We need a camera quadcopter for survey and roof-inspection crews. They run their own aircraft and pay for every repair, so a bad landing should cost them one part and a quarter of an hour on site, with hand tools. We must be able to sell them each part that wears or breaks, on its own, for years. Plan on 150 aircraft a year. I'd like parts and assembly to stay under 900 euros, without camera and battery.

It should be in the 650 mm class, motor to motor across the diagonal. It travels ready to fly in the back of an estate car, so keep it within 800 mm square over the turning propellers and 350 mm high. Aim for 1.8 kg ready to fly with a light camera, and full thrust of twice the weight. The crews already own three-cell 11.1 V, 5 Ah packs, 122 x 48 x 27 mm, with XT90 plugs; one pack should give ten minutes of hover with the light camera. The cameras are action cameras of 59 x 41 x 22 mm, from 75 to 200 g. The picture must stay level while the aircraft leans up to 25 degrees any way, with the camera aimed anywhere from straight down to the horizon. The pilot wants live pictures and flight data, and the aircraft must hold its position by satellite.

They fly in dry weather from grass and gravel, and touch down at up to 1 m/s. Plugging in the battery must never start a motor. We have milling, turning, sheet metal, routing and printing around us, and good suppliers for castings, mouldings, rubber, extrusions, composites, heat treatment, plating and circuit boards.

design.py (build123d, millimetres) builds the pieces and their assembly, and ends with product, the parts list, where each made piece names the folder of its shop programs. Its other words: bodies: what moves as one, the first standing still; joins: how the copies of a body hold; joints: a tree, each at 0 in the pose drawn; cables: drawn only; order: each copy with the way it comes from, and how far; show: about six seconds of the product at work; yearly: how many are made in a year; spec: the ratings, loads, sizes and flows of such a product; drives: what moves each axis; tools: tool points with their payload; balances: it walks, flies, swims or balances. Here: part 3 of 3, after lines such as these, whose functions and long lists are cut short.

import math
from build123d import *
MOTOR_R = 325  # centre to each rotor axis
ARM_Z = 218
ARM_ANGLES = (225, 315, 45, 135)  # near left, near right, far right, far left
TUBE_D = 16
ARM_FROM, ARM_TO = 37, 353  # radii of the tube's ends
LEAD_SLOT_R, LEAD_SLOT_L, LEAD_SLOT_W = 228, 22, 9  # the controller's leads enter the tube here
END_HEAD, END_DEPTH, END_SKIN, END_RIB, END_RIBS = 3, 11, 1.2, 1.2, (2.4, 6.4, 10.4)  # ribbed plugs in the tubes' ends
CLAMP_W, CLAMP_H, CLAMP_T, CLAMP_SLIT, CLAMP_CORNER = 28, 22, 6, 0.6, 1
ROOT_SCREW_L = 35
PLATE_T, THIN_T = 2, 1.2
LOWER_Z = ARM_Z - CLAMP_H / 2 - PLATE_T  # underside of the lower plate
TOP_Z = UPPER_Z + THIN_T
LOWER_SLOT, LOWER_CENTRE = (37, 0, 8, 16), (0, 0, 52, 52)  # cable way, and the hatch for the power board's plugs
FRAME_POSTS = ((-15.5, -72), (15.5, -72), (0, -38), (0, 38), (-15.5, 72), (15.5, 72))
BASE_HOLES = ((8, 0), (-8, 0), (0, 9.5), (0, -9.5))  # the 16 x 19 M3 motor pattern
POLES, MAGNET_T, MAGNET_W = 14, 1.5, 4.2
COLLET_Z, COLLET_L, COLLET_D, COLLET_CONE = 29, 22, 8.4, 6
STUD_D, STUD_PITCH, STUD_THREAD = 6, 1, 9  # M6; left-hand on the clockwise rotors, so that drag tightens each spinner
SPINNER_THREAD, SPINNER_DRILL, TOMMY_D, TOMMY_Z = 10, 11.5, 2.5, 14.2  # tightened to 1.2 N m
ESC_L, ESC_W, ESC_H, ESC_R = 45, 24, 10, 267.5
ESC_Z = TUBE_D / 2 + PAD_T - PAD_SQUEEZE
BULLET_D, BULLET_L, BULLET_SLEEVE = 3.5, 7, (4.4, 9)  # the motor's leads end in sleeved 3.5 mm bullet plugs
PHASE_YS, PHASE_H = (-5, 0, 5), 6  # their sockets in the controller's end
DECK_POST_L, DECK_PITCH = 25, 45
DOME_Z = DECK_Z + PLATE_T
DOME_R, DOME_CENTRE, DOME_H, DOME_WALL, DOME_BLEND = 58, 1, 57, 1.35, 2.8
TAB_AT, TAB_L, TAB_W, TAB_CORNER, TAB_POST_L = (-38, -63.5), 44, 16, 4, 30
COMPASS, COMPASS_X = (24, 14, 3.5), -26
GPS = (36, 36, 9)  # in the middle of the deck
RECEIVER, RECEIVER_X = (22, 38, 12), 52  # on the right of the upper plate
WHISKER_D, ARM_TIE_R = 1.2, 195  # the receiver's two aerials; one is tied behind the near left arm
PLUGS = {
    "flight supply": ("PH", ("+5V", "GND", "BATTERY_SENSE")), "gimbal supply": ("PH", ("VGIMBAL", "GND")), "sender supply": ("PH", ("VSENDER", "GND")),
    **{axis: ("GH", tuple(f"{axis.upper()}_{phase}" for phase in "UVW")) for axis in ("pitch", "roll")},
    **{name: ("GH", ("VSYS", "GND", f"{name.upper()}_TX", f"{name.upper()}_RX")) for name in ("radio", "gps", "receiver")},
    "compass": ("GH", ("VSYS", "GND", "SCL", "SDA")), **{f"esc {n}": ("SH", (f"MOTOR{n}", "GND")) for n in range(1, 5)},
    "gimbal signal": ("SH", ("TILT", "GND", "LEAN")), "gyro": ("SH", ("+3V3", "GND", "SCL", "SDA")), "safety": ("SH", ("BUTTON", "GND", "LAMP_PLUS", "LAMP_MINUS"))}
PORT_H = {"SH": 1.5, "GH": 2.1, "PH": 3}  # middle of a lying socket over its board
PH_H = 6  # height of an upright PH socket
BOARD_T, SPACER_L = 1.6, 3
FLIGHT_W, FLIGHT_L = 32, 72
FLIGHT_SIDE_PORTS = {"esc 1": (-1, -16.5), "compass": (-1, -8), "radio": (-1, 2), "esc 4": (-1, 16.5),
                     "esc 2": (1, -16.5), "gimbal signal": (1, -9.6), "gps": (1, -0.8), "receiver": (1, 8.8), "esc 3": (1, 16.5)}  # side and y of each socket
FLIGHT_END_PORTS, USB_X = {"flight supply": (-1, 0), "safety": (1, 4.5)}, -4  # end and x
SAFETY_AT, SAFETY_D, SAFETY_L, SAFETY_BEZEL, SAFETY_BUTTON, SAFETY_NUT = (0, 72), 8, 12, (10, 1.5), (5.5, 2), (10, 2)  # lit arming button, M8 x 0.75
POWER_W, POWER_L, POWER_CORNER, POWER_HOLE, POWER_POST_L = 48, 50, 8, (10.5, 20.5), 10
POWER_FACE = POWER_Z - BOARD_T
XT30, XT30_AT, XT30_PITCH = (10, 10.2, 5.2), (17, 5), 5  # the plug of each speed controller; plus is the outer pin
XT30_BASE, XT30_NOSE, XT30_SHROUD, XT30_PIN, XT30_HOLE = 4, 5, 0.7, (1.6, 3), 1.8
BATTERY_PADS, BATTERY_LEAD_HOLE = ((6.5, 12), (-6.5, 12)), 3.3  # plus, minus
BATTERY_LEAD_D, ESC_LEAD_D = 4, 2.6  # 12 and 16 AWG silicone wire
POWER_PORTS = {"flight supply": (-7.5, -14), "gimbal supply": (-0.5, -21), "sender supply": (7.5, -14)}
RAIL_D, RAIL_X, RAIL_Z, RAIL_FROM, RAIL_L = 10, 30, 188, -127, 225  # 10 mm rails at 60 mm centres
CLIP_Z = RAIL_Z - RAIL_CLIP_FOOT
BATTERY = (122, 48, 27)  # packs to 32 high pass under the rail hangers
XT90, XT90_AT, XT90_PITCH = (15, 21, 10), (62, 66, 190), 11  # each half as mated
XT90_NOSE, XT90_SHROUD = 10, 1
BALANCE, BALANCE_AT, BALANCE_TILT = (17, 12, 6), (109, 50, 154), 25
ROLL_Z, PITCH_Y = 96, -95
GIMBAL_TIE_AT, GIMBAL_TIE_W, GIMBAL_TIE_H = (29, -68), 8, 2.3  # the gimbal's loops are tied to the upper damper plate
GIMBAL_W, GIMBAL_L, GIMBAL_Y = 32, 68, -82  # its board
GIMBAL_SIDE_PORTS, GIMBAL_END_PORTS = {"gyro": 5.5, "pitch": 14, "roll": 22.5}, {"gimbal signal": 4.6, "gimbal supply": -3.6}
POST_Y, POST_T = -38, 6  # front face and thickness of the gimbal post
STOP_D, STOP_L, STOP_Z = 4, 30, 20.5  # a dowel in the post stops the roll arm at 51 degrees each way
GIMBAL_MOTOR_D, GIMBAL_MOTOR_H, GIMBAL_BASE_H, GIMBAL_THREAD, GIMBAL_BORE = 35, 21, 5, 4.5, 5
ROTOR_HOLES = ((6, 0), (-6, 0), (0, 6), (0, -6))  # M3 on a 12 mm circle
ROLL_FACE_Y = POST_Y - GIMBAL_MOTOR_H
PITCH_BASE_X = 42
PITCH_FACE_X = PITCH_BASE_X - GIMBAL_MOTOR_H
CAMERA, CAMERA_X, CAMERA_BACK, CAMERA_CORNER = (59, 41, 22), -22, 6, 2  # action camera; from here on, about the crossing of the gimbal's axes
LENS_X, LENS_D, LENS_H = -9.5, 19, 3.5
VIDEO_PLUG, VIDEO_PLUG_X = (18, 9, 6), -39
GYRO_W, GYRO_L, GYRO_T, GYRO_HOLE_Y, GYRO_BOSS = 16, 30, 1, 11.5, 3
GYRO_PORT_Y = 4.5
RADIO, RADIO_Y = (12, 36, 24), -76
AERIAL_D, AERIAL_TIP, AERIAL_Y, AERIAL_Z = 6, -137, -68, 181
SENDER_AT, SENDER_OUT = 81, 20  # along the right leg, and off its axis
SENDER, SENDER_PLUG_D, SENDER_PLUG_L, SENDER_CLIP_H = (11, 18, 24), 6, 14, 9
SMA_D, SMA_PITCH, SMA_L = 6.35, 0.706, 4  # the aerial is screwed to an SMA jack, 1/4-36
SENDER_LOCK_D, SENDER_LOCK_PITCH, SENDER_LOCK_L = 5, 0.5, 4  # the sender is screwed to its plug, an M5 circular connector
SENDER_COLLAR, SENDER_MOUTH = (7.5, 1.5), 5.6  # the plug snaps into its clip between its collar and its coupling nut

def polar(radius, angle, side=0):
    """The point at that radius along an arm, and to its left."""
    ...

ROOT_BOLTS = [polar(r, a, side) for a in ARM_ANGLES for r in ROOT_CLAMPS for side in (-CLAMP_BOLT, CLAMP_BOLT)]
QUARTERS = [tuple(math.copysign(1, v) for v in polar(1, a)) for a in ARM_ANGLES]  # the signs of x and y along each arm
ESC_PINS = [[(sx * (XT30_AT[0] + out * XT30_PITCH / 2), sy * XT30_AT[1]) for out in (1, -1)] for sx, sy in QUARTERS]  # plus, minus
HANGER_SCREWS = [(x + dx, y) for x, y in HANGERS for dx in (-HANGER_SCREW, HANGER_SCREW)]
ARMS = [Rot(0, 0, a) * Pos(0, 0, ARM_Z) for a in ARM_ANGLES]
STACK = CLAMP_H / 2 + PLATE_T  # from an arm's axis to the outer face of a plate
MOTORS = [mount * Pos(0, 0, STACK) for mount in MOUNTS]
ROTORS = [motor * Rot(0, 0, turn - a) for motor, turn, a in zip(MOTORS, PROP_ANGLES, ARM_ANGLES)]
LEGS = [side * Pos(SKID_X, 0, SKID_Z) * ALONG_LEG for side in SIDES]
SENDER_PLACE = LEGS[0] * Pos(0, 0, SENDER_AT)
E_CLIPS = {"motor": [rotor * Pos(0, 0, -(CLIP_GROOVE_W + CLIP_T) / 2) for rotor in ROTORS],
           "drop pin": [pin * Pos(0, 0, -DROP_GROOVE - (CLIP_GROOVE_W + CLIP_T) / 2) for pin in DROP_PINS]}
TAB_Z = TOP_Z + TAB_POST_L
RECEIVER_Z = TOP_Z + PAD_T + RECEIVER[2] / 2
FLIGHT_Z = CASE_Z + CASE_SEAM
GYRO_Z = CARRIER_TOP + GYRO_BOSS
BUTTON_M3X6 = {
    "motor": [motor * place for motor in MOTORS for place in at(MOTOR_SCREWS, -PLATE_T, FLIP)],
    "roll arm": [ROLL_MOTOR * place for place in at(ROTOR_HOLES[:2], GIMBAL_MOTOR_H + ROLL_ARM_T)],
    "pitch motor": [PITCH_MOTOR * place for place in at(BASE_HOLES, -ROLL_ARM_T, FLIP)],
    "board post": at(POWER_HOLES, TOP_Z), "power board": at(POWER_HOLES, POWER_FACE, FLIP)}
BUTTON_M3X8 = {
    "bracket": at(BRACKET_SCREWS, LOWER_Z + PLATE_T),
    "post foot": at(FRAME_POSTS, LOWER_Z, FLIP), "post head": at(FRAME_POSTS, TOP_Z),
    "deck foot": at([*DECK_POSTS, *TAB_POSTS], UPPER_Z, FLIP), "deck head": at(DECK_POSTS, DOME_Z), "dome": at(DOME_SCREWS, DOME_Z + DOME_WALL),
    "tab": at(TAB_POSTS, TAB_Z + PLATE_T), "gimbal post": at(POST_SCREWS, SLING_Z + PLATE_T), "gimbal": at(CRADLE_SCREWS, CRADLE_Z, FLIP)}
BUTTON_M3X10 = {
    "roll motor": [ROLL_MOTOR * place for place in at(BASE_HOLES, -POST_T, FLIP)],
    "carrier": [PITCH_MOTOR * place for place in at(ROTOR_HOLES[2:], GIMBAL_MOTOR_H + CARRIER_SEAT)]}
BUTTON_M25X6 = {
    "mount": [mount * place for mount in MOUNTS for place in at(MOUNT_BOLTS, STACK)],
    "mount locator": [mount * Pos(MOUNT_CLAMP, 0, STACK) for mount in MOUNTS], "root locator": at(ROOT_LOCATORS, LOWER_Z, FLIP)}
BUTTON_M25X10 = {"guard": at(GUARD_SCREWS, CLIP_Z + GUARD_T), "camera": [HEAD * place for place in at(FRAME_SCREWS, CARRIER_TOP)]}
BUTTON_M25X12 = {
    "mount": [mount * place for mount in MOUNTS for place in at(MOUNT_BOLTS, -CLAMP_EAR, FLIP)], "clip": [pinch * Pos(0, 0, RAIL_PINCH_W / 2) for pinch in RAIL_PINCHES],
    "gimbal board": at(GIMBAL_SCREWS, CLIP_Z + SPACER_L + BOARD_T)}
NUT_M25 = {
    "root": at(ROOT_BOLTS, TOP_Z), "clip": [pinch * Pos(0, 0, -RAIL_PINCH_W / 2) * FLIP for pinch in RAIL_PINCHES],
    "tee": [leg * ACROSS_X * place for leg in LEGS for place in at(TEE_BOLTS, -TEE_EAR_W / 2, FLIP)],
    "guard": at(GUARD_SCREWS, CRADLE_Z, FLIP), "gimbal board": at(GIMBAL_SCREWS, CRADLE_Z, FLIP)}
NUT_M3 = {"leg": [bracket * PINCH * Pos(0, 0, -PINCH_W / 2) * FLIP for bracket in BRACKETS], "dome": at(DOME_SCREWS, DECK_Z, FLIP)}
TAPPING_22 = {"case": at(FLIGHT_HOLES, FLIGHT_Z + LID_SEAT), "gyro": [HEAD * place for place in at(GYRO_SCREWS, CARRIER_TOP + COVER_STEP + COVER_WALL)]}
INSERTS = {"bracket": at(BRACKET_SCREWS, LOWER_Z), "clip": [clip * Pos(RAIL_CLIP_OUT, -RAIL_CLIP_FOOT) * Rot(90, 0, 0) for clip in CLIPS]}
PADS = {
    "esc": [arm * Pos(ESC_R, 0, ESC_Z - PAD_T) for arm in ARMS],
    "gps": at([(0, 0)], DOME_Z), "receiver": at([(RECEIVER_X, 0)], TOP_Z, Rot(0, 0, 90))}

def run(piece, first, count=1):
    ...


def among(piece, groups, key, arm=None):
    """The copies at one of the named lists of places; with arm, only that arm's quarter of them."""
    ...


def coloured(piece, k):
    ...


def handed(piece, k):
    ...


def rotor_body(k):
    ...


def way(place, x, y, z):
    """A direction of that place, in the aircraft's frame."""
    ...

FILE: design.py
def arm_joins(k):
    n = k + 1
    return [*([clamp, f"Arm tube-{n}", "clamp"] for clamp in (*run("Root saddle", 2 * k + 1, 2), *run("Root clamp", 2 * k + 1, 2), *coloured("clamp", k), *coloured("cap", k))),
            [f"Arm plug-{n}", f"Arm tube-{n}", "press"], [f"Arm bush-{n}", f"Arm tube-{n}", "press"], [f"Slot grommet-{n}", f"Arm tube-{n}", "snap"],
            [f"Stator core-{n}", f"Motor base-{n}", "glue"],
            *([bearing, f"Motor base-{n}", "press"] for bearing in run("Bearing outer ring", 2 * k + 1, 2)),
            [f"Flux ring-{n}", f"Bell-{n}", "press"], [f"Motor shaft-{n}", f"Bell-{n}", "press"],
            *([magnet, f"Flux ring-{n}", "glue"] for magnet in run("Magnet", POLES * k + 1, POLES)),
            [handed("Collet", k), f"Motor shaft-{n}", "clamp"],  # drawn shut by its taper, not by a screw across the slits
            [f"Supply socket-{n}", "Power board-1", "solder"],
            # Plugs are pushed in by hand and held by their sprung contacts
            [f"Supply plug-{n}", f"Supply socket-{n}", "press"], *([plug, f"Speed controller-{n}", "press"] for plug in run("Phase plug", 3 * k + 1, 3)),
            [f"Foam pad-{n}", f"Speed controller-{n}", "glue"],  # self-adhesive
            [f"Controller tie-{n}", f"Speed controller-{n}", "tie"], [f"Controller tie-{n}", f"Arm tube-{n}", "tie"]]


# Order of assembly

UP, DOWN, LEFT, RIGHT, FRONT, BACK = [0, 0, 1], [0, 0, -1], [-1, 0, 0], [1, 0, 0], [0, -1, 0], [0, 1, 0]


def put(names, side=None, travel=40):
    step = {"put": [names] if isinstance(names, str) else names}
    return {**step, "from": side, "travel": travel} if side else step


def steered(names, *moves):
    return {**put(names), "path": list(moves)}


def tied(name):
    return {"put": [name], "in_place": "tied"}


def group(name, *steps):
    return {"group": name, "steps": list(steps)}


def bearing(n):
    return [f"Bearing outer ring-{n}", f"Bearing inner ring-{n}"]


def arm_steps(k):
    n = k + 1
    return [
        group(f"bell {n}", put(f"Bell-{n}"), put(f"Flux ring-{n}", DOWN), put(run("Magnet", POLES * k + 1, POLES), DOWN), put(f"Motor shaft-{n}", DOWN, 60),
              put(f"Set screw-{n}", way(ROTORS[k], -1, 0, 0), 20), put(f"Shim-{n}", DOWN)),
        group(f"motor {n}", put(f"Motor base-{n}"), put(bearing(2 * k + 1), DOWN), put(bearing(2 * k + 2), UP), put([f"Stator core-{n}", f"Winding-{n}"], UP),
              put(f"@bell {n}", UP), put(f"E-clip-{n}", way(ROTORS[k], -1, 0, 0), 25), put(f"Mount plate-{n}", DOWN),
              put(among("Screw M3x6", BUTTON_M3X6, "motor", k), DOWN), put(coloured("clamp", k), DOWN), put(among("Screw M2.5x6", BUTTON_M25X6, "mount", k), UP)),
        group(f"arm {n}", put(f"Arm tube-{n}"), put(f"Arm plug-{n}", way(ARMS[k], 1, 0, 0)), put(f"Arm bush-{n}", way(ARMS[k], -1, 0, 0)),
              put(f"Slot grommet-{n}", UP), put(f"@motor {n}", UP), put(among("Screw M2.5x6", BUTTON_M25X6, "mount locator", k), UP),
              put(coloured("cap", k), DOWN), put(among("Screw M2.5x12", BUTTON_M25X12, "mount", k), DOWN),
              put(f"Foam pad-{n}", UP), put(f"Speed controller-{n}", UP), tied(f"Controller tie-{n}"),
              steered(run("Phase plug", 3 * k + 1, 3), way(ARMS[k], BULLET_L + 0.5, 0, 0), [0, 0, 60]))]


def leg_steps(k):
    n, leg = k + 1, LEGS[k]
    return [
        group(f"bracket {n}", put(f"Leg bracket-{n}"), put(run("Insert", 4 * k + 1, 4), UP)),
        group(f"leg {n}", put(f"Tee-{n}"), put(f"Skid-{n}", FRONT, 160), put(f"Leg tube-{n}", way(leg, 0, 0, 1)),
              put(run("Screw M2.5x20", 4 * k + 1, 4), way(leg, 1, 0, 0)), put(among("Nut M2.5", NUT_M25, "tee")[4 * k:4 * n], way(leg, -1, 0, 0)),
              put(f"Skid cap-{2 * n - 1}", way(leg, 0, -1, 0)), put(f"Skid cap-{2 * n}", way(leg, 0, 1, 0)))]


def rail_steps(k):
    outside, inside = ((LEFT, RIGHT), (RIGHT, LEFT))[k]
    inserts, screws, nuts = (among(*piece, "clip") for piece in (("Insert", INSERTS), ("Screw M2.5x12", BUTTON_M25X12), ("Nut M2.5", NUT_M25)))
    clips = [f"@clip {4 * k + n}" for n in range(1, 5)]
    return [
        *(group(f"clip {n + 1}", put(f"Rail clip-{n + 1}"), put(inserts[n], DOWN), put(screws[n], outside), put(nuts[n], inside)) for n in range(4 * k, 4 * k + 4)),
        *(group(f"hanger {n}", put(f"Rail hanger-{n}"), put(f"Grommet-{n}", FRONT)) for n in (2 * k + 1, 2 * k + 2)),
        group(f"rail {k + 1}", put(f"Rail-{k + 1}"), put(clips[1], FRONT, 120), put(f"@hanger {2 * k + 1}", FRONT, 120), put(clips[0], FRONT),
              put(clips[2], BACK, 100), put(f"@hanger {2 * k + 2}", BACK, 100), put(clips[3], BACK),
              put(f"Rail plug-{2 * k + 1}", FRONT), put(f"Rail plug-{2 * k + 2}", BACK))]


CAMERA_PARTS = ["Camera-1", "Camera display-1", "Shutter button-1"]
ORDER = [
    *(step for k in range(4) for step in arm_steps(k)), *(step for k in range(2) for step in (*leg_steps(k), *rail_steps(k))),
    group("flight controller", put("Flight tray-1"), put("Flight board-1", UP), put("Flight lid-1", UP), put(among("Tapping screw 2.2", TAPPING_22, "case"), UP)),
    group("power", put("Power board-1"), put(run("Supply socket", 1, 4), DOWN)),
    group("top", put("Upper plate-1"), put(["Safety switch-1", "Safety button-1"], UP), put("Safety nut-1", DOWN),
          put([*run("Deck post", 1, 4), *run("Compass post", 1, 2)], UP), put(among("Screw M3x8", BUTTON_M3X8, "deck foot"), DOWN),
          put(run("Board post", 1, 4), DOWN), put(among("Screw M3x6", BUTTON_M3X6, "board post"), UP),
          put("@power", DOWN), put(among("Screw M3x6", BUTTON_M3X6, "power board"), DOWN)),
    group("roof", put("Deck-1"), put(among("Foam pad", PADS, "gps"), UP), put("Satellite receiver-1", UP)),
    group("carrier", put("Camera carrier-1"), put("Gyro board-1", UP), put("Gyro cover-1", UP), put(among("Tapping screw 2.2", TAPPING_22, "gyro"), UP)),
    group("sling", put("Gimbal post-1"), put("Roll stop-1", FRONT), put("Lower damper plate-1", UP), put(among("Screw M3x8", BUTTON_M3X8, "gimbal post"), UP),
          put(["Gimbal stator-1", "Gimbal rotor-1"], FRONT, 90), put(among("Screw M3x10", BUTTON_M3X10, "roll motor"), BACK),
          put("Roll arm-1", FRONT, 90), put(among("Screw M3x6", BUTTON_M3X6, "roll arm"), FRONT, 80),
          put(["Gimbal stator-2", "Gimbal rotor-2"], LEFT, 110), put(among("Screw M3x6", BUTTON_M3X6, "pitch motor"), RIGHT),
          put("@carrier", LEFT, 90), put(among("Screw M3x10", BUTTON_M3X10, "carrier"), LEFT, 80)),
    group("camera", put("Camera clamp-1"), put(run("Small insert", 1, 2), UP), put(CAMERA_PARTS, UP), put("Video plug-1", UP)),
    group("gimbal", put("Upper damper plate-1"), put(run("Spacer M2.5", 1, 4), UP), put("Gimbal board-1", UP), put(among("Screw M2.5x12", BUTTON_M25X12, "gimbal board"), UP),
          put(among("Nut M2.5", NUT_M25, "gimbal board"), DOWN), put("Board guard-1", UP), put(among("Screw M2.5x10", BUTTON_M25X10, "guard"), UP),
          put(among("Nut M2.5", NUT_M25, "guard"), DOWN), put(run("Damper", 1, 4), DOWN), put("@sling", DOWN),
          put(run("Drop pin", 1, 4), UP), put(run("Drop washer", 1, 4), DOWN, 10), put(among("E-clip", E_CLIPS, "drop pin"), LEFT, 10),
          put("@camera", DOWN), put(among("Screw M2.5x10", BUTTON_M25X10, "camera"), UP, 15), tied("Gimbal lead tie-1")),
    group("sender", put("Video sender-1"), put("Sender aerial-1", way(LEGS[0], 0, 0, -1)), put("Sender plug-1", way(LEGS[0], 0, 0, 1))),
    group("tray", put("Battery tray-1"), put("Battery pad-1", UP)),
    put("Lower plate-1"), put(run("Root saddle", 1, 8), UP), put(run("Screw M2.5x35", 1, len(ROOT_BOLTS)), DOWN, 50),
    put(run("Frame post", 1, len(FRAME_POSTS)), UP), put(among("Screw M3x8", BUTTON_M3X8, "post foot"), DOWN),
    put("@bracket 1", DOWN, 50), put("@bracket 2", DOWN, 50), put(among("Screw M3x8", BUTTON_M3X8, "bracket"), UP),
    put("@leg 1", way(LEGS[0], 0, 0, -1), 60), put("@leg 2", way(LEGS[1], 0, 0, -1), 60),
    put("Screw M3x16-1", FRONT, 130), put("Nut M3-1", BACK, 130), put("Screw M3x16-2", BACK, 130), put("Nut M3-2", FRONT, 130),
    put("@rail 1", DOWN, 60), put("@rail 2", DOWN, 60), put(run("Tapping screw 2.9", 1, len(HANGER_SCREWS)), UP),
    # The root screws, threaded all along, stand as studs in their saddles. The frame is closed on them, and each arm then slides into its clamps.
    put(run("Root clamp", 1, 8), UP), put("@top", UP, 60), put(among("Screw M3x8", BUTTON_M3X8, "post head"), UP),
    *(step for k in range(4) for step in (put(f"@arm {k + 1}", way(ARMS[k], 1, 0, 0), 80), put(among("Screw M2.5x6", BUTTON_M25X6, "root locator", k), DOWN))),
    put(among("Nut M2.5", NUT_M25, "root"), UP), put(run("Supply plug", 1, 4), DOWN, 60), tied("Battery lead tie-1"),
    put(run("Case pad", 1, 4), UP), put("@flight controller", UP, 60), put(among("Foam pad", PADS, "receiver"), UP), put("Control receiver-1", UP), tied("Arm tie-1"),
    put("Compass tab-1", UP), put(among("Screw M3x8", BUTTON_M3X8, "tab"), UP), put("Compass-1", UP),
    put("@roof", UP), put(among("Screw M3x8", BUTTON_M3X8, "deck head"), UP), put("Dome-1", UP, 70),
    put(among("Screw M3x8", BUTTON_M3X8, "dome"), UP, 70), *(steered(nut, [0, 0, -6], way(arm, 60, 0, 0)) for nut, arm in zip(among("Nut M3", NUT_M3, "dome"), ARMS)),
    put("Telemetry radio-1", LEFT, 120), tied("Radio tie-1"),
    put("@gimbal", DOWN, 120), put(among("Screw M3x8", BUTTON_M3X8, "gimbal"), DOWN, 120),
    put(run("Tray post", 1, 4), DOWN, 60), put("@tray", DOWN, 60), put(run("Screw M3x35", 1, 4), DOWN, 100),
    put("Sender clip-1", way(LEGS[0], 1, 0, 0), 60), tied("Sender tie-1"), put("@sender", way(LEGS[0], 1, 0, 0), 40),
    put(["Battery-1", "Battery plug-1", "Balance plug-1"], RIGHT, 160), tied("Battery strap-1"),
    steered("Battery socket-1", [-XT90_NOSE - 0.5, 0, 0], [0, 0, -XT90[2] - 0.2], [100, 0, 0]),
    *(put(name, UP, 60) for k in range(4) for name in (handed("Collet", k), f"Cone ring-{k + 1}", handed("Propeller", k), handed("Spinner", k)))]


# Cables

def lead(d, colours, *points, place=Location()):
    """A bundle of cores, one for each colour, through (x, y, z) points of that place. A name among them changes the body; three more numbers give a direction."""
    body, stops = "frame", []
    for point in points:
        if isinstance(point, str):
            body = point
        else:
            stops.append((body, (place * Pos(*point[:3])).position, point[3:]))
    cores = [{"d": d, "finish": f"{colour} rubber", "through": []} for colour in colours.split()]
    spread, across = d / 2 / math.sin(math.pi / len(cores)) if len(cores) > 1 else 0, Vector(0, 1, 0.1)
    for k, (body, spot, given) in enumerate(stops):
        before, after = spot - stops[max(k - 1, 0)][1], stops[min(k + 1, len(stops) - 1)][1] - spot
        along = (Vector(way(place, *given)) if given else before * after.length ** 2 + after * before.length ** 2 if 0 < k < len(stops) - 1 else before + after).normalized()
        across = (across - along * across.dot(along)).normalized()
        for n, core in enumerate(cores):
            middle = spot + across.rotate(Axis((0, 0, 0), along), 360 * n / len(cores)) * spread
            core["through"].append([body, [round(v, 2) for v in middle], [round(v, 3) for v in along]])
    return cores

def socket_mouth(name, x, y, board_top, out, inward):
    """Where a lead meets its lying socket, which faces that way."""
    return (x, y, board_top + PORT_H[PLUGS[name][0]], *(-v if inward else v for v in out))


def flight_port(name, inward=False):
    if name in FLIGHT_SIDE_PORTS:
        side, y = FLIGHT_SIDE_PORTS[name]
        return socket_mouth(name, side * FLIGHT_W / 2, y, FLIGHT_Z + BOARD_T, (side, 0, 0), inward)
    end, x = FLIGHT_END_PORTS[name]
    return socket_mouth(name, x, end * FLIGHT_L / 2, FLIGHT_Z + BOARD_T, (0, end, 0), inward)


def power_port(name):
    return (*POWER_PORTS[name], POWER_FACE - PH_H, *DOWN)


def gimbal_port(name, inward=False):
    top = CLIP_Z + SPACER_L + BOARD_T
    if name in GIMBAL_SIDE_PORTS:
        return socket_mouth(name, GIMBAL_W / 2, GIMBAL_Y + GIMBAL_SIDE_PORTS[name], top, RIGHT, inward)
    return socket_mouth(name, GIMBAL_END_PORTS[name], GIMBAL_Y + GIMBAL_L / 2, top, BACK, inward)


def arm_cables(k):
    inboard, outboard, (sx, sy) = ESC_R - ESC_L / 2, ESC_R + ESC_L / 2, QUARTERS[k]

    def on_arm(r, side, z, *heading):
        return (*polar(r, ARM_ANGLES[k], side), ARM_Z + z, *(way(ARMS[k], *heading) if heading else ()))

    power = []
    for colour, pin, side in zip(("red", "black"), ESC_PINS[k], (-1.8, 1.8)):  # each hangs in a loop through the hatch, so that its plug can be drawn
        root, back = side * sx * sy, POWER_FACE - XT30_BASE - XT30[0]
        drop = Vector(*polar(ARM_FROM - 6.5, ARM_ANGLES[k], root))
        span, middle, knee = drop - Vector(*pin), (drop + Vector(*pin)) / 2, back - 3
        power.append(lead(ESC_LEAD_D, colour, (*pin, back, *DOWN), (*pin, knee, *DOWN), (middle.X, middle.Y, knee - span.length / 2, *span), (drop.X, drop.Y, knee, *UP),
                          on_arm(ARM_FROM - 6.5, root, -9, *UP), on_arm(ARM_FROM + 1.5, root, -1, *RIGHT), on_arm(LEAD_SLOT_R / 2, (root + side) / 2, 0.8 * side - 1.3, *RIGHT),
                          on_arm(LEAD_SLOT_R - 20, side, -0.5, *RIGHT), on_arm(LEAD_SLOT_R + 1, side, 7), on_arm(inboard, side, ESC_Z + 4, *RIGHT)))
    phases = [lead(2.2, "orange", (outboard + BULLET_SLEEVE[1], y, ESC_Z + PHASE_H, *RIGHT), (MOTOR_R - 10.3, 0.44 * y, STACK + 3.5, 1, 0, 0.2), place=ARMS[k])
              for y in PHASE_YS]
    along = [on_arm(r, 0, z, -1, 0, dz) for r, z, dz in ((inboard, ESC_Z + 7, 0), (LEAD_SLOT_R - 1, 9, -0.65), (LEAD_SLOT_R - 20, 2.5, 0), (ARM_FROM - END_HEAD, 2.5, 0))]
    signal = lead(0.8, "black brown", *along, (sx * 24.5, sy * 16, 222.5), (sx * 30, sy * 10, 225), (sx * 34, sy * 10.5, 232), (sx * 31, sy * 15, 240.5),
                  flight_port(f"esc {k + 1}", True))
    return [*power, *phases, signal]


def gimbal_tie(side):
    return (GIMBAL_TIE_AT[0], GIMBAL_TIE_AT[1] + side * GIMBAL_TIE_H, CLIP_Z + GIMBAL_TIE_H / 2, *RIGHT)


PLUG_Z = XT90_AT[2]
PLUG_OUT, PLUG_IN = XT90_AT[0] + XT90[0], XT90_AT[0] - XT90[0]
PLUS_Y, MINUS_Y = XT90_AT[1] - XT90_PITCH / 2, XT90_AT[1] + XT90_PITCH / 2
BATTERY_END, OVER_RAIL, UNDER_PLATE = BATTERY[0] / 2, RAIL_Z + RAIL_D / 2 + BATTERY_LEAD_D, LOWER_Z - BATTERY_LEAD_D / 2
BALANCE_BACK = (Pos(*BALANCE_AT) * Rot(0, BALANCE_TILT, 0) * Pos(-BALANCE[0] / 2, 0)).position
SENDER_INLET = (*(SENDER_PLACE * Pos(SENDER_OUT, 0, SENDER_CLIP_H / 2 + SENDER_COLLAR[1])).position, *way(SENDER_PLACE, 0, 0, -1))

# Supply rails and what hangs on them:
#   11.1 V, 85 A at most (23 A in hover): battery, XT90 plug, 12 AWG leads, 125 A fuse on the power board. Pulling the plug stops everything.
#     The pack has no protection board and no thermistor. The flight board's buzzer and lamp warn at 10.5 V, and it lands at 9.9 V;
#     the pack is charged off the aircraft, through its balance lead.
#     Four 30 A speed controllers, 20.7 A each at most, each through its own 30 A fuse, XT30 plug and 16 AWG leads in the arm;
#     each feeds its motor by three phase leads with bullet plugs.
#     Through a 2 A fuse: gimbal board (two DRV8313 drivers, 0.6 A each, one lead to each motor). Through a 1 A fuse: video sender (0.3 A).
#   5 V, 1 A: step-down converter on the power board, by one lead with the battery's sense wire to the flight board, where it and USB each pass a diode.
#     From there one lead each to control receiver, satellite receiver, compass and telemetry radio.
#   3.3 V: regulators on the flight and gimbal boards, for processors, inertial sensors, buzzer and the gyro board's lead.
#   Signals: one lead from the flight board to each speed controller, one to the gimbal board; video from the camera to the sender.
#     One lead to the safety switch: no controller gets pulses until it has been pressed, and its lamp is lit while they can.
# The battery's leads are soldered to the power board on the bench. Thin leads end in the keyed plugs of PLUGS and are drawn up to their sockets' mouths
LEADS = [
    *(cable for k in range(4) for cable in arm_cables(k)),
    # Battery
    lead(BATTERY_LEAD_D, "red", (BATTERY_END, 59, 161, *RIGHT), (104, 59, 161, *RIGHT), (121, 60, 178, *UP), (104, PLUS_Y, 195, *LEFT),
         (PLUG_OUT, PLUS_Y, PLUG_Z, *LEFT)),
    lead(BATTERY_LEAD_D, "black", (BATTERY_END, 51, 166, *RIGHT), (106, 52, 166, *RIGHT), (123, 55, 183, 0, 0.3, 1), (106, 66, 199, -1, 0.3, 0),
         (PLUG_OUT, MINUS_Y, PLUG_Z, *LEFT)),
    *(lead(BATTERY_LEAD_D, colour, (PLUG_IN, y, PLUG_Z, *LEFT), (RAIL_X, y, OVER_RAIL, -1, 0.05, 0.45), (x, 34, UNDER_PLATE, *FRONT),
           (x, LOWER_CENTRE[3] / 2, UNDER_PLATE, *FRONT), (x, pad + 4, POWER_FACE - 10.3, 0, -1, 1), (x, pad, POWER_FACE, *UP))
      for colour, y, (x, pad) in zip(("red", "black"), (PLUS_Y, MINUS_Y), BATTERY_PADS)),
    lead(1.2, "red red red black", (BATTERY_END, 46, 159, *RIGHT), (85, 48, 159.5), (*BALANCE_BACK, 1, 0, -0.4)),
    # Flight board, gimbal board and video sender
    lead(1, "red black orange", power_port("flight supply"), (-7.5, -19, 206.5), (-7, -27, 210.5), (-6.5, -39, 218), (-4, -49, 229), (-1.5, -48, 241),
         flight_port("flight supply", True)),
    lead(1.2, "orange black", power_port("gimbal supply"), (-1, -23, 197), (-3, -34, 180), gimbal_port("gimbal supply", True)),
    lead(0.8, "orange brown orange", flight_port("gimbal signal"), (28, -8, 241.5), (35, -4, 231), (37, -1, 216), (37, -1, 204), (39, -4, 190), (34, -11, 179.5),
         (20, -21, 177), (7, -35, 175), gimbal_port("gimbal signal", True)),
    lead(1.3, "black black", power_port("sender supply"), (8, -12, 196), (13, -6, 184), (25, 3, 174), (41, 12, 163), (60, 15, 152), (83, 13, 133), (98, 6, 114), SENDER_INLET),
    lead(0.7, "white black red black", flight_port("safety"), (4.5, 47, 240), (4, 52, 229), (2, 58, 217), (0, 67, 213), (*SAFETY_AT, TOP_Z - SAFETY_L, *UP)),
    # Radios and sensors
    lead(0.9, "white white white white", flight_port("receiver"), (29, 6, 245), (RECEIVER_X - RECEIVER[0] / 2, 4, RECEIVER_Z + 3, *RIGHT)),
    lead(0.9, "white white white white", flight_port("gps"), (27, -3, 245.5), (35, -12, 247), (42, -24, 243.5), (52, -29, 239), (60, -25, 242), (54, -19, 249),
         (44, -12, 254), (40, -10, 260), (31, -10, 264), (GPS[0] / 2, -10, DOME_Z + 4.5, *LEFT)),
    lead(0.8, "black black black black", flight_port("compass"), (-32, -10, 241), (-52, -18, 236), (-63, -28, 241), (-62, -42, 251), (-64, -47, 262),
         (-64, TAB_AT[1] + COMPASS[1] / 2, TAB_Z + PLATE_T + 1.7, *FRONT)),
    lead(0.8, "black black black red", flight_port("radio"), (-28, 1, 241.5), (-35, -1, 231), (-37, -1, 216), (-37, -3, 205), (-40, -17, 198.5), (-46, -32, 196),
         (-46, -47, 193), (-41, RADIO_Y + RADIO[1] / 2, RAIL_Z + 3, *FRONT)),
    lead(WHISKER_D, "red", (RECEIVER_X - 6, -RECEIVER[1] / 2, RECEIVER_Z - 1, *FRONT), (44, -33, 237), (29, -49, 239), (0, -56, 242), (-28, -48, 244), (-48, -33, 241),
         (-66, -26, 235), (-75, -30, 221), (-77, -37, 208), (-84, -56, 194), (-93, AERIAL_Y + 3.6, AERIAL_Z + 2)),
    lead(WHISKER_D, "black", (RECEIVER_X - 2, -RECEIVER[1] / 2, RECEIVER_Z - 3, *FRONT), (48, -35, 233.5), (31, -52, 233), (0, -59, 233), (-30, -50, 233), (-50, -37, 233),
         (-66, -36, 232.5), (-78, -50, 226), *((*polar(r, ARM_ANGLES[0], -(TUBE_D + WHISKER_D) / 2 - gap), ARM_Z, *way(ARMS[0], *RIGHT))
                                               for r, gap in ((125, 0.5), (ARM_TIE_R, 0), (ARM_TIE_R + 30, 4)))),
    # Loose loops to the gimbal's motors, gyro and camera
    lead(1, "brown brown brown", gimbal_port("roll"), gimbal_tie(1), (39, -66, 167), (43, -67, 158), (33, -65, 143), (25, -50, 120), (24, -42, 102),
         (GIMBAL_MOTOR_D / 2, POST_Y - 2.5, ROLL_Z, *LEFT)),
    lead(1, "black black black", gimbal_port("pitch"), gimbal_tie(0), (48, -70, 167), (54, -74, 154), (44, -79, 137), (47, -84, 118), (60, -89, 93),
         "roll link", (56, -93, 78), (44, PITCH_Y, 71), (PITCH_BASE_X - 2.5, PITCH_Y, ROLL_Z - GIMBAL_MOTOR_D / 2, *UP)),
    lead(0.7, "brown black brown black", gimbal_port("gyro"), gimbal_tie(-1), (47, -76, 170), (57, -88, 162), (54, -106, 143), (37, -117, 131), (35, -117, 108),
         (35, -116, 88),
         "roll link", (28, -108, 72), (26, -98, 59), (16, -92, 49), (6, -85, 60), (9, -72, 80), "pitch link", (13, -70, 101), (15, -80, 111), (11, -88, 111),
         (LENS_X + GYRO_W / 2, PITCH_Y + GYRO_PORT_Y, ROLL_Z + GYRO_Z + GYRO_T + PORT_H["SH"], *LEFT)),
    lead(0.9, "black black", "pitch link", (VIDEO_PLUG_X, PITCH_Y, ROLL_Z + CAMERA_BACK + VIDEO_PLUG[2] / 2 + 3, 0.3, 1, 0.5), (-28, -77, 112), (-8, -70, 113),
         "roll link", (12, -69, 115),
         "frame", (29, -66, 136), (46, -40, 142), (62, -10, 137), (64, 12, 134), (82, 16, 129), (98, 8, 112), SENDER_INLET)]
CABLES = sum(LEADS, [])


# Pieces

def made(folder, material, finish, **more):
    return {"folder": folder, "material": material, "finish": finish, **more}


def bought(name, material, finish, grams, **more):
    return {"bought": name, "material": material, "finish": finish, "grams": grams, **more}


def thread(d, pitch, start, end, male=False):
    return {"male": male, "d": d, "pitch": pitch, "from": start, "to": end}


def post(length, material, finish, grams):
    return bought(f"{material} round spacer M3 x {length}, threaded, outside 6", material, finish, grams, threads=[thread(3, 0.5, [0, 0, 0], [0, 0, length])])


LAMINATE, ALUMINIUM, HARD_ALUMINIUM = "phenolic laminate", "aluminium 6061-T6", "aluminium 7075-T6"
CARBON, BLACK, COPPER = "#1b1b1d plastic", "#17171a plastic", "copper"
STUD = thread(STUD_D, STUD_PITCH, [0, 0, COLLET_L - STUD_THREAD], [0, 0, COLLET_L], True)
STUD_NUT = thread(STUD_D, STUD_PITCH, [0, 0, 0], [0, 0, SPINNER_THREAD])
MOTOR_BEARING = "ball bearing 3.175 x 8 x 4, shielded"
WOUND_STATOR = "wound motor stator 2213, 12 slots, 1100 KV, 11.1 V 200 W"
GIMBAL_MOTOR = "brushless gimbal motor 2808, 12 slots, 14 poles, 12 V 0.6 A, hollow shaft"
PACK = "lithium polymer battery 3S 11.1 V 5 Ah 30C with XT90 plug and balance lead"
ACTION_CAMERA = "action camera 59 x 41 x 22 with its own cell"
VIDEO_SENDER = "video transmitter 5.8 GHz, 12 V 3 W, with screw-locked plug and SMA stub aerial"
SAFETY_SWITCH = "lit push button switch, momentary, red LED 2 V 10 mA, bush M8 x 0.75"

PIECES = {
    "Lower plate": made("lower_plate", HARD_ALUMINIUM, "black anodised"),
    "Upper plate": made("upper_plate", HARD_ALUMINIUM, "black anodised"),
    "Mount plate": made("mount_plate", HARD_ALUMINIUM, "black anodised"),
    "Deck": made("deck", LAMINATE, CARBON),
    "Compass tab": made("compass_tab", LAMINATE, CARBON),
    "Battery tray": made("battery_tray", HARD_ALUMINIUM, "black anodised"),
    "Upper damper plate": made("upper_damper_plate", HARD_ALUMINIUM, "black anodised"),
    "Lower damper plate": made("lower_damper_plate", HARD_ALUMINIUM, "black anodised"),
    "Arm tube": made("arm_tube", ALUMINIUM, "black anodised"),
    "Leg tube": made("leg_tube", ALUMINIUM, "black anodised"),
    "Skid": made("skid", HARD_ALUMINIUM, "black anodised"),
    "Rail": made("rail", ALUMINIUM, "black anodised"),
    "Root saddle": made("clamp_saddle", ALUMINIUM, "black anodised"),
    "Root clamp": made("clamp_half", ALUMINIUM, "black anodised"),
    "Blue clamp": made("clamp_saddle", ALUMINIUM, "#1f4f96 anodised"),
    "Red clamp": made("clamp_saddle", ALUMINIUM, "#a8321e anodised"),
    "Blue cap": made("clamp_cap", ALUMINIUM, "#1f4f96 anodised"),
    "Red cap": made("clamp_cap", ALUMINIUM, "#a8321e anodised"),
    "Motor base": made("motor_base", ALUMINIUM, "#c9702c anodised"),
    "Bell": made("bell", ALUMINIUM, "#c9702c anodised"),
    "Flux ring": made("flux_ring", "free-cutting steel 11SMnPb30", "nickel"),
    "Motor shaft": made("motor_shaft", "stainless steel 420", "stainless steel"),
    "Collet CCW": made("collet_ccw", ALUMINIUM, "aluminium", threads=[STUD]),
    "Collet CW": made("collet_cw", ALUMINIUM, "aluminium", threads=[{**STUD, "left": True}]),
    "Cone ring": made("cone_ring", ALUMINIUM, "aluminium"),
    "Spinner CCW": made("spinner_ccw", ALUMINIUM, "aluminium", threads=[STUD_NUT]),
    "Spinner CW": made("spinner_cw", ALUMINIUM, "aluminium", threads=[{**STUD_NUT, "left": True}]),
    "Propeller CCW": made("propeller_ccw", "PA6-GF30", BLACK),
    "Propeller CW": made("propeller_cw", "PA6-GF30", BLACK),
    "Dome": made("dome", "ASA", "#26262b plastic"),
    "Flight tray": made("flight_tray", "PA12", BLACK),
    "Flight lid": made("flight_lid", "PA12", BLACK),
    "Leg bracket": made("leg_bracket", "PA12", BLACK),
    "Tee": made("tee", "PA12", BLACK),
    "Rail hanger": made("rail_hanger", "PA12", BLACK),
    "Rail clip": made("rail_clip", "PA12", BLACK),
    "Camera carrier": made("camera_carrier", "PA12", BLACK),
    "Camera clamp": made("camera_clamp", "PA12", BLACK),
    "Gyro cover": made("gyro_cover", "PA12", "#2b3590 plastic"),
    "Sender clip": made("sender_clip", "PA12", "#b9772f plastic"),
    "Skid cap": made("skid_cap", "rubber EPDM", "black rubber"),
    "Damper": made("damper", "silicone", "black rubber"),  # 30 Shore A
    "Foam pad": made("foam_pad", "foam", "black foam"),
    "Case pad": made("case_pad", "foam", "black foam"),
    "Battery pad": made("battery_pad", "foam", "black foam"),
    "Drop pin": made("drop_pin", ALUMINIUM, "black anodised"),
    "Gimbal post": made("gimbal_post", ALUMINIUM, "black anodised"),
    "Roll arm": made("roll_arm", "aluminium 5052-H32", "black anodised"),
    "Board guard": made("board_guard", "aluminium 5052-H32", "aluminium"),
    "Power board": made("power_board", "FR4", "black plastic"),
    "Flight board": made("flight_board", "FR4", "green plastic"),
    "Gimbal board": made("gimbal_board", "FR4", "black plastic"),
    "Gyro board": made("gyro_board", "FR4", "green plastic"),
    "Stator core": bought(WOUND_STATOR, "electrical steel", "grey steel", 15.5),
    "Winding": bought(WOUND_STATOR, "copper", COPPER, 9),
    "Magnet": bought("neodymium arc magnet 13 x 4.2 x 1.5, N42SH", "neodymium", "nickel", 0.6),
    "Bearing outer ring": bought(MOTOR_BEARING, "bearing steel", "steel", 0.55),
    "Bearing inner ring": bought(MOTOR_BEARING, "bearing steel", "steel", 0.25),
    "Shim": bought("shim ring 3.2 x 4.6 x 0.5", "steel", "steel", 0.03),
    "E-clip": {"bought": "DIN6799 2.3"},
    "Speed controller": bought("brushless speed controller 30 A, 11.1 V, sleeved, with heat spreader and 3.5 mm bullet sockets", "circuit board", BLACK, 25),
    "Phase plug": bought("bullet plug 3.5 mm, 40 A, sleeved", "brass", "#d9641e plastic", 0.5),
    "Supply socket": bought("XT30 socket for circuit boards, upright, 30 A", "nylon", "#c9a020 plastic", 1),
    "Supply plug": bought("XT30 plug, 30 A", "nylon", "#c9a020 plastic", 1),
    "Safety switch": bought(SAFETY_SWITCH, "plastic", BLACK, 1.5, threads=[thread(SAFETY_D, 0.75, [0, 0, 0], [0, 0, -SAFETY_D], True)]),
    "Safety button": bought(SAFETY_SWITCH, "plastic", "#c0281e plastic", 0.1),
    "Safety nut": bought("thin panel nut M8x0.75, hexagon 10, 2 thick, brass", "brass", "nickel", 0.6, threads=[thread(SAFETY_D, 0.75, [0, 0, 0], [0, 0, SAFETY_NUT[1]])]),
    "Drop washer": bought("large or penny washer ISO7093 M3, 9 x 0.8, zinc steel", "mild steel", "zinc steel", 0.35),
    "Roll stop": {"bought": f"ISO2338 {STOP_D}x{STOP_L}"},
    "Gimbal stator": bought(GIMBAL_MOTOR, "aluminium and copper", "black anodised", 30,
                            threads=[thread(3, 0.5, [x, y, 0], [x, y, GIMBAL_THREAD]) for x, y in BASE_HOLES]),
    "Gimbal rotor": bought(GIMBAL_MOTOR, "aluminium and steel", "black anodised", 22,
                           threads=[thread(3, 0.5, [x, y, GIMBAL_MOTOR_H], [x, y, GIMBAL_MOTOR_H - GIMBAL_THREAD]) for x, y in ROTOR_HOLES]),
    "Battery": bought(PACK, "lithium polymer", "#2a2c33 plastic", 370),
    "Balance plug": bought(PACK, "nylon", "white plastic", 1),
    "Battery plug": bought(PACK, "nylon", "#c9a020 plastic", 7),
    "Battery socket": bought("XT90 socket, 90 A", "nylon", "#c9a020 plastic", 7),
    "Battery strap": bought("hook-and-loop strap 20 x 250", "fabric", "black fabric", 3, flexible=True),
    "Camera": bought(ACTION_CAMERA, "plastic", "#1e1a1e plastic", 74),
    "Camera display": bought(ACTION_CAMERA, "glass", "#8f9096 plastic", 0.3),
    "Shutter button": bought(ACTION_CAMERA, "plastic", "white plastic", 0.1),
    "Video plug": bought("camera video plug with lead", "plastic", BLACK, 2),
    "Satellite receiver": bought("GPS receiver module 36 x 36, 5 V 0.3 W", "circuit board", "#b8a27a plastic", 16),
    "Control receiver": bought("radio control receiver 2.4 GHz, 5 V 0.3 W, with two wire aerials", "plastic", BLACK, 10),
    "Compass": bought("compass module, 5 V 0.05 W, sleeved", "circuit board", BLACK, 2),
    "Telemetry radio": bought("telemetry radio 433 MHz, 5 V 0.5 W, with whip aerial", "plastic", BLACK, 20),
    "Video sender": bought(VIDEO_SENDER, "circuit board", "#8d9692 plastic", 8,
                           threads=[thread(SMA_D, SMA_PITCH, [0, 0, 0], [0, 0, -SMA_L], True),
                                    thread(SENDER_LOCK_D, SENDER_LOCK_PITCH, [0, 0, SENDER[2]], [0, 0, SENDER[2] - SENDER_LOCK_L - 0.5])]),
    "Sender aerial": bought(VIDEO_SENDER, "plastic", BLACK, 2, threads=[thread(SMA_D, SMA_PITCH, [0, 0, 0], [0, 0, -SMA_L - 0.5])]),
    "Sender plug": bought(VIDEO_SENDER, "nylon", "white plastic", 0.6,
                          threads=[thread(SENDER_LOCK_D, SENDER_LOCK_PITCH, [0, 0, -SENDER_PLUG_L], [0, 0, -SENDER_PLUG_L - SENDER_LOCK_L], True)]),
    "Arm plug": bought("ribbed end plug for tube 16 x 0.6", "polyethylene", "black plastic", 1),
    "Arm bush": bought("ribbed cable bush for tube 16 x 0.6, bore 10", "polyethylene", "black plastic", 0.9),
    "Rail plug": bought("ribbed end plug for tube 10 x 0.6", "polyethylene", "black plastic", 0.5),
    "Grommet": bought("rail grommet for a 10 mm tube, 14 mm hole, 1.5 mm web", "rubber", "black rubber", 1.1, flexible=True),
    "Slot grommet": bought("oval grommet for a 22 x 9 slot, 0.6 mm wall", "rubber", "black rubber", 0.3, flexible=True),
    "Controller tie": bought("cable tie 2.5 x 160, nylon, 80 N", "pa66", "black plastic", 0.4, flexible=True),
    "Radio tie": bought("cable tie 2.5 x 160, nylon, 80 N", "pa66", "black plastic", 0.4, flexible=True),
    **{name: bought("cable tie 2.5 x 100, nylon, 80 N", "pa66", "black plastic", 0.3, flexible=True)
       for name in ("Sender tie", "Arm tie", "Battery lead tie", "Gimbal lead tie")},
    "Frame post": post(CLAMP_H, "aluminium", "aluminium", 1.3),
    "Deck post": post(DECK_POST_L, "aluminium", "#a8321e anodised", 1.5),
    "Board post": post(POWER_POST_L, "aluminium", "black anodised", 0.6),
    "Compass post": post(TAB_POST_L, "nylon", "white plastic", 0.7),
    "Tray post": bought("round spacer M3 x 25, bore 3.2, outside 6, nylon", "pa6", "black plastic", 0.6),
    "Spacer M2.5": bought("round spacer M2.5 x 3, bore 2.7, outside 5, nylon", "pa6", "white plastic", 0.05),
    **{f"Screw {size}": {"bought": f"ISO7380 {size}", "finish": "blackened steel"} for size in ("M3x6", "M3x8", "M3x10", "M2.5x6", "M2.5x10", "M2.5x12")},
    **{f"Screw {size}": {"bought": f"ISO4762 {size}", "finish": "blackened steel"} for size in ("M3x16", "M3x35", "M2.5x20")},
    "Screw M2.5x35": bought(f"socket cap screw M2.5 x {ROOT_SCREW_L}, fully threaded", "steel", "blackened steel", 1.4,
                            threads=[thread(2.5, 0.45, [0, 0, 0], [0, 0, -ROOT_SCREW_L], True)]),
    **{f"Tapping screw {d}": {"bought": f"TAPPING {d}x9.5", "finish": "blackened steel"} for d in (2.2, 2.9)},
    **{f"Nut {size}": {"bought": f"ISO10511 {size}", "finish": "blackened steel"} for size in ("M2.5", "M3")},
    "Set screw": {"bought": "ISO4026 M3x4", "finish": "blackened steel"},
    "Insert": {"bought": "INSERT M3x4"},
    "Small insert": {"bought": "INSERT M2.5x4"}}

JOINS = [
    *(join for k in range(4) for join in arm_joins(k)),
    *([f"Leg bracket-{n}", f"Leg tube-{n}", "clamp"] for n in (1, 2)),
    *([f"Tee-{n}", f"{piece}-{n}", "clamp"] for n in (1, 2) for piece in ("Leg tube", "Skid")),
    *([f"Skid cap-{k + 1}", f"Skid-{k // 2 + 1}", "press"] for k in range(4)),
    *([f"Rail plug-{k + 1}", f"Rail-{k // 2 + 1}", "press"] for k in range(4)),
    # The inserts are knurled and melted in
    *([name, "Camera clamp-1", "press"] for name in run("Small insert", 1, 2)),
    *([name, f"Leg bracket-{k // 4 + 1}", "press"] for k, name in enumerate(among("Insert", INSERTS, "bracket"))),
    *([name, f"Rail clip-{k + 1}", "press"] for k, name in enumerate(among("Insert", INSERTS, "clip"))),
    *([f"Rail clip-{k + 1}", f"Rail-{k // 4 + 1}", "clamp"] for k in range(8)),
    *([f"Grommet-{n}", f"Rail hanger-{n}", "snap"] for n in range(1, 5)),
    *([f"Grommet-{k + 1}", f"Rail-{k // 2 + 1}", "press"] for k in range(4)),
    *([f"Damper-{n}", plate, "snap"] for n in range(1, 5) for plate in ("Upper damper plate-1", "Lower damper plate-1")),
    *([f"Drop pin-{n}", f"Damper-{n}", "press"] for n in range(1, 5)), ["Roll stop-1", "Gimbal post-1", "press"],
    # The pads are self-adhesive, and the compass lies on double-sided tape
    *([pad, other, "glue"] for pad in run("Case pad", 1, 4) for other in ("Upper plate-1", "Flight tray-1")),
    *([pad, other, "glue"] for key, others in (("gps", ("Deck-1", "Satellite receiver-1")), ("receiver", ("Upper plate-1", "Control receiver-1")))
      for pad in among("Foam pad", PADS, key) for other in others),
    ["Battery pad-1", "Battery tray-1", "glue"],
    ["Compass-1", "Compass tab-1", "glue"],
    ["Camera display-1", "Camera-1", "glue"],  # one unit as sold
    ["Video plug-1", "Camera-1", "press"], ["Battery plug-1", "Battery socket-1", "press"],  # plugged in by hand and held by their sprung contacts
    ["Sender plug-1", "Sender clip-1", "snap"],
    ["Battery strap-1", "Battery-1", "tie"], ["Battery strap-1", "Battery tray-1", "tie"],  # closed by hook and loop
    ["Radio tie-1", "Telemetry radio-1", "tie"], ["Radio tie-1", "Rail-1", "tie"], ["Sender tie-1", "Sender clip-1", "tie"], ["Sender tie-1", "Leg tube-1", "tie"],
    ["Battery lead tie-1", "Lower plate-1", "tie"], ["Gimbal lead tie-1", "Upper damper plate-1", "tie"], ["Arm tie-1", "Arm tube-1", "tie"]]

ROTOR_NAMES = [f"rotor {n}" for n in range(1, 5)]
# The controllers limit the rotors to 8250 rpm, where a propeller gives 10.6 N for 0.175 N m. The motor then takes 20.7 A against 7.5 V of back-EMF,
# which 0.17 ohm of winding, controller, leads and pack let through down to 11 V. Together the rotors lift twice the weight with the heaviest camera;
# with the light one they hover at 5600 rpm.
ROTOR_THRUST, ROTOR_RPM = 10.6, 8250
LANDING = 210  # N on each leg, touching down at 1 m/s


def spin(turns):
    return {name: 360 * turns * (1, -1)[k % 2] for k, name in enumerate(ROTOR_NAMES)}


product = {
    "name": "Camera quadcopter",
    "yearly": 150,
    "pieces": PIECES,
    "bodies": {
        "frame": ["Lower plate-1"],
        **{name: rotor_body(k) for k, name in enumerate(ROTOR_NAMES)},
        "roll link": ["Gimbal rotor-1", "Roll arm-1", "Gimbal stator-2", *among("Screw M3x6", BUTTON_M3X6, "roll arm"), *among("Screw M3x6", BUTTON_M3X6, "pitch motor")],
        "pitch link": ["Gimbal rotor-2", "Camera carrier-1", "Camera clamp-1", *CAMERA_PARTS, "Video plug-1", "Gyro board-1", "Gyro cover-1",
                       *among("Screw M3x10", BUTTON_M3X10, "carrier"),
                       *run("Small insert", 1, 2), *among("Screw M2.5x10", BUTTON_M25X10, "camera"), *among("Tapping screw 2.2", TAPPING_22, "gyro")]},
    "joins": JOINS,
    "joints": [
        *({"name": name, "type": "hinge", "on": "frame", "moves": name, "at": list(motor.position), "axis": UP} for name, motor in zip(ROTOR_NAMES, MOTORS)),
        {"name": "gimbal roll", "type": "hinge", "on": "frame", "moves": "roll link", "at": [0, ROLL_FACE_Y, ROLL_Z], "axis": FRONT, "range": [-45, 45]},
        {"name": "gimbal pitch", "type": "hinge", "on": "roll link", "moves": "pitch link", "at": [PITCH_FACE_X, PITCH_Y, ROLL_Z], "axis": LEFT,
         "range": [-35, 120]}],  # from 35 behind straight down to 30 up
    "drives": [
        *({"joint": name, "by": [f"Stator core-{k + 1}", f"Flux ring-{k + 1}"], "rated": 0.12, "peak": 0.18, "speed": ROTOR_RPM * 6}
          for k, name in enumerate(ROTOR_NAMES)),
        *({"joint": name, "by": [f"Gimbal stator-{n}", f"Gimbal rotor-{n}"], "rated": 0.04, "peak": 0.06, "speed": 180}
          for n, name in ((1, "gimbal roll"), (2, "gimbal pitch")))],
    "tools": [{"on": "Camera carrier-1", "at": [CAMERA_X, PITCH_Y, ROLL_Z], "payload_kg": 0.2}],
    "balances": True,
    "cables": CABLES,
    "order": ORDER,
    "show": [
        {"move": {**spin(2), "gimbal pitch": 90}, "seconds": 1.5},
        {"move": {**spin(6), "gimbal roll": 35}, "seconds": 1.2, "steady": True},
        {"move": {**spin(11), "gimbal roll": -35, "gimbal pitch": 115}, "seconds": 1.5, "steady": True},
        {"move": {**spin(17), "gimbal roll": 0, "gimbal pitch": -30}, "seconds": 1.5, "steady": True},
        {"move": {**spin(19), "gimbal pitch": 0}, "seconds": 0.5, "steady": True}],
    "spec": {
        "grams": 1800,
        "size": [None, None, DOME_Z + DOME_H], "volts": 11.1, "watts": 260, "run_hours": 0.17,  # in hover
        "loads": [*({"on": f"Motor base-{n}", "newtons": ROTOR_THRUST, "way": UP} for n in range(1, 5)),
                  *({"on": f"Tee-{n}", "newtons": LANDING, "way": UP} for n in (1, 2))]}}
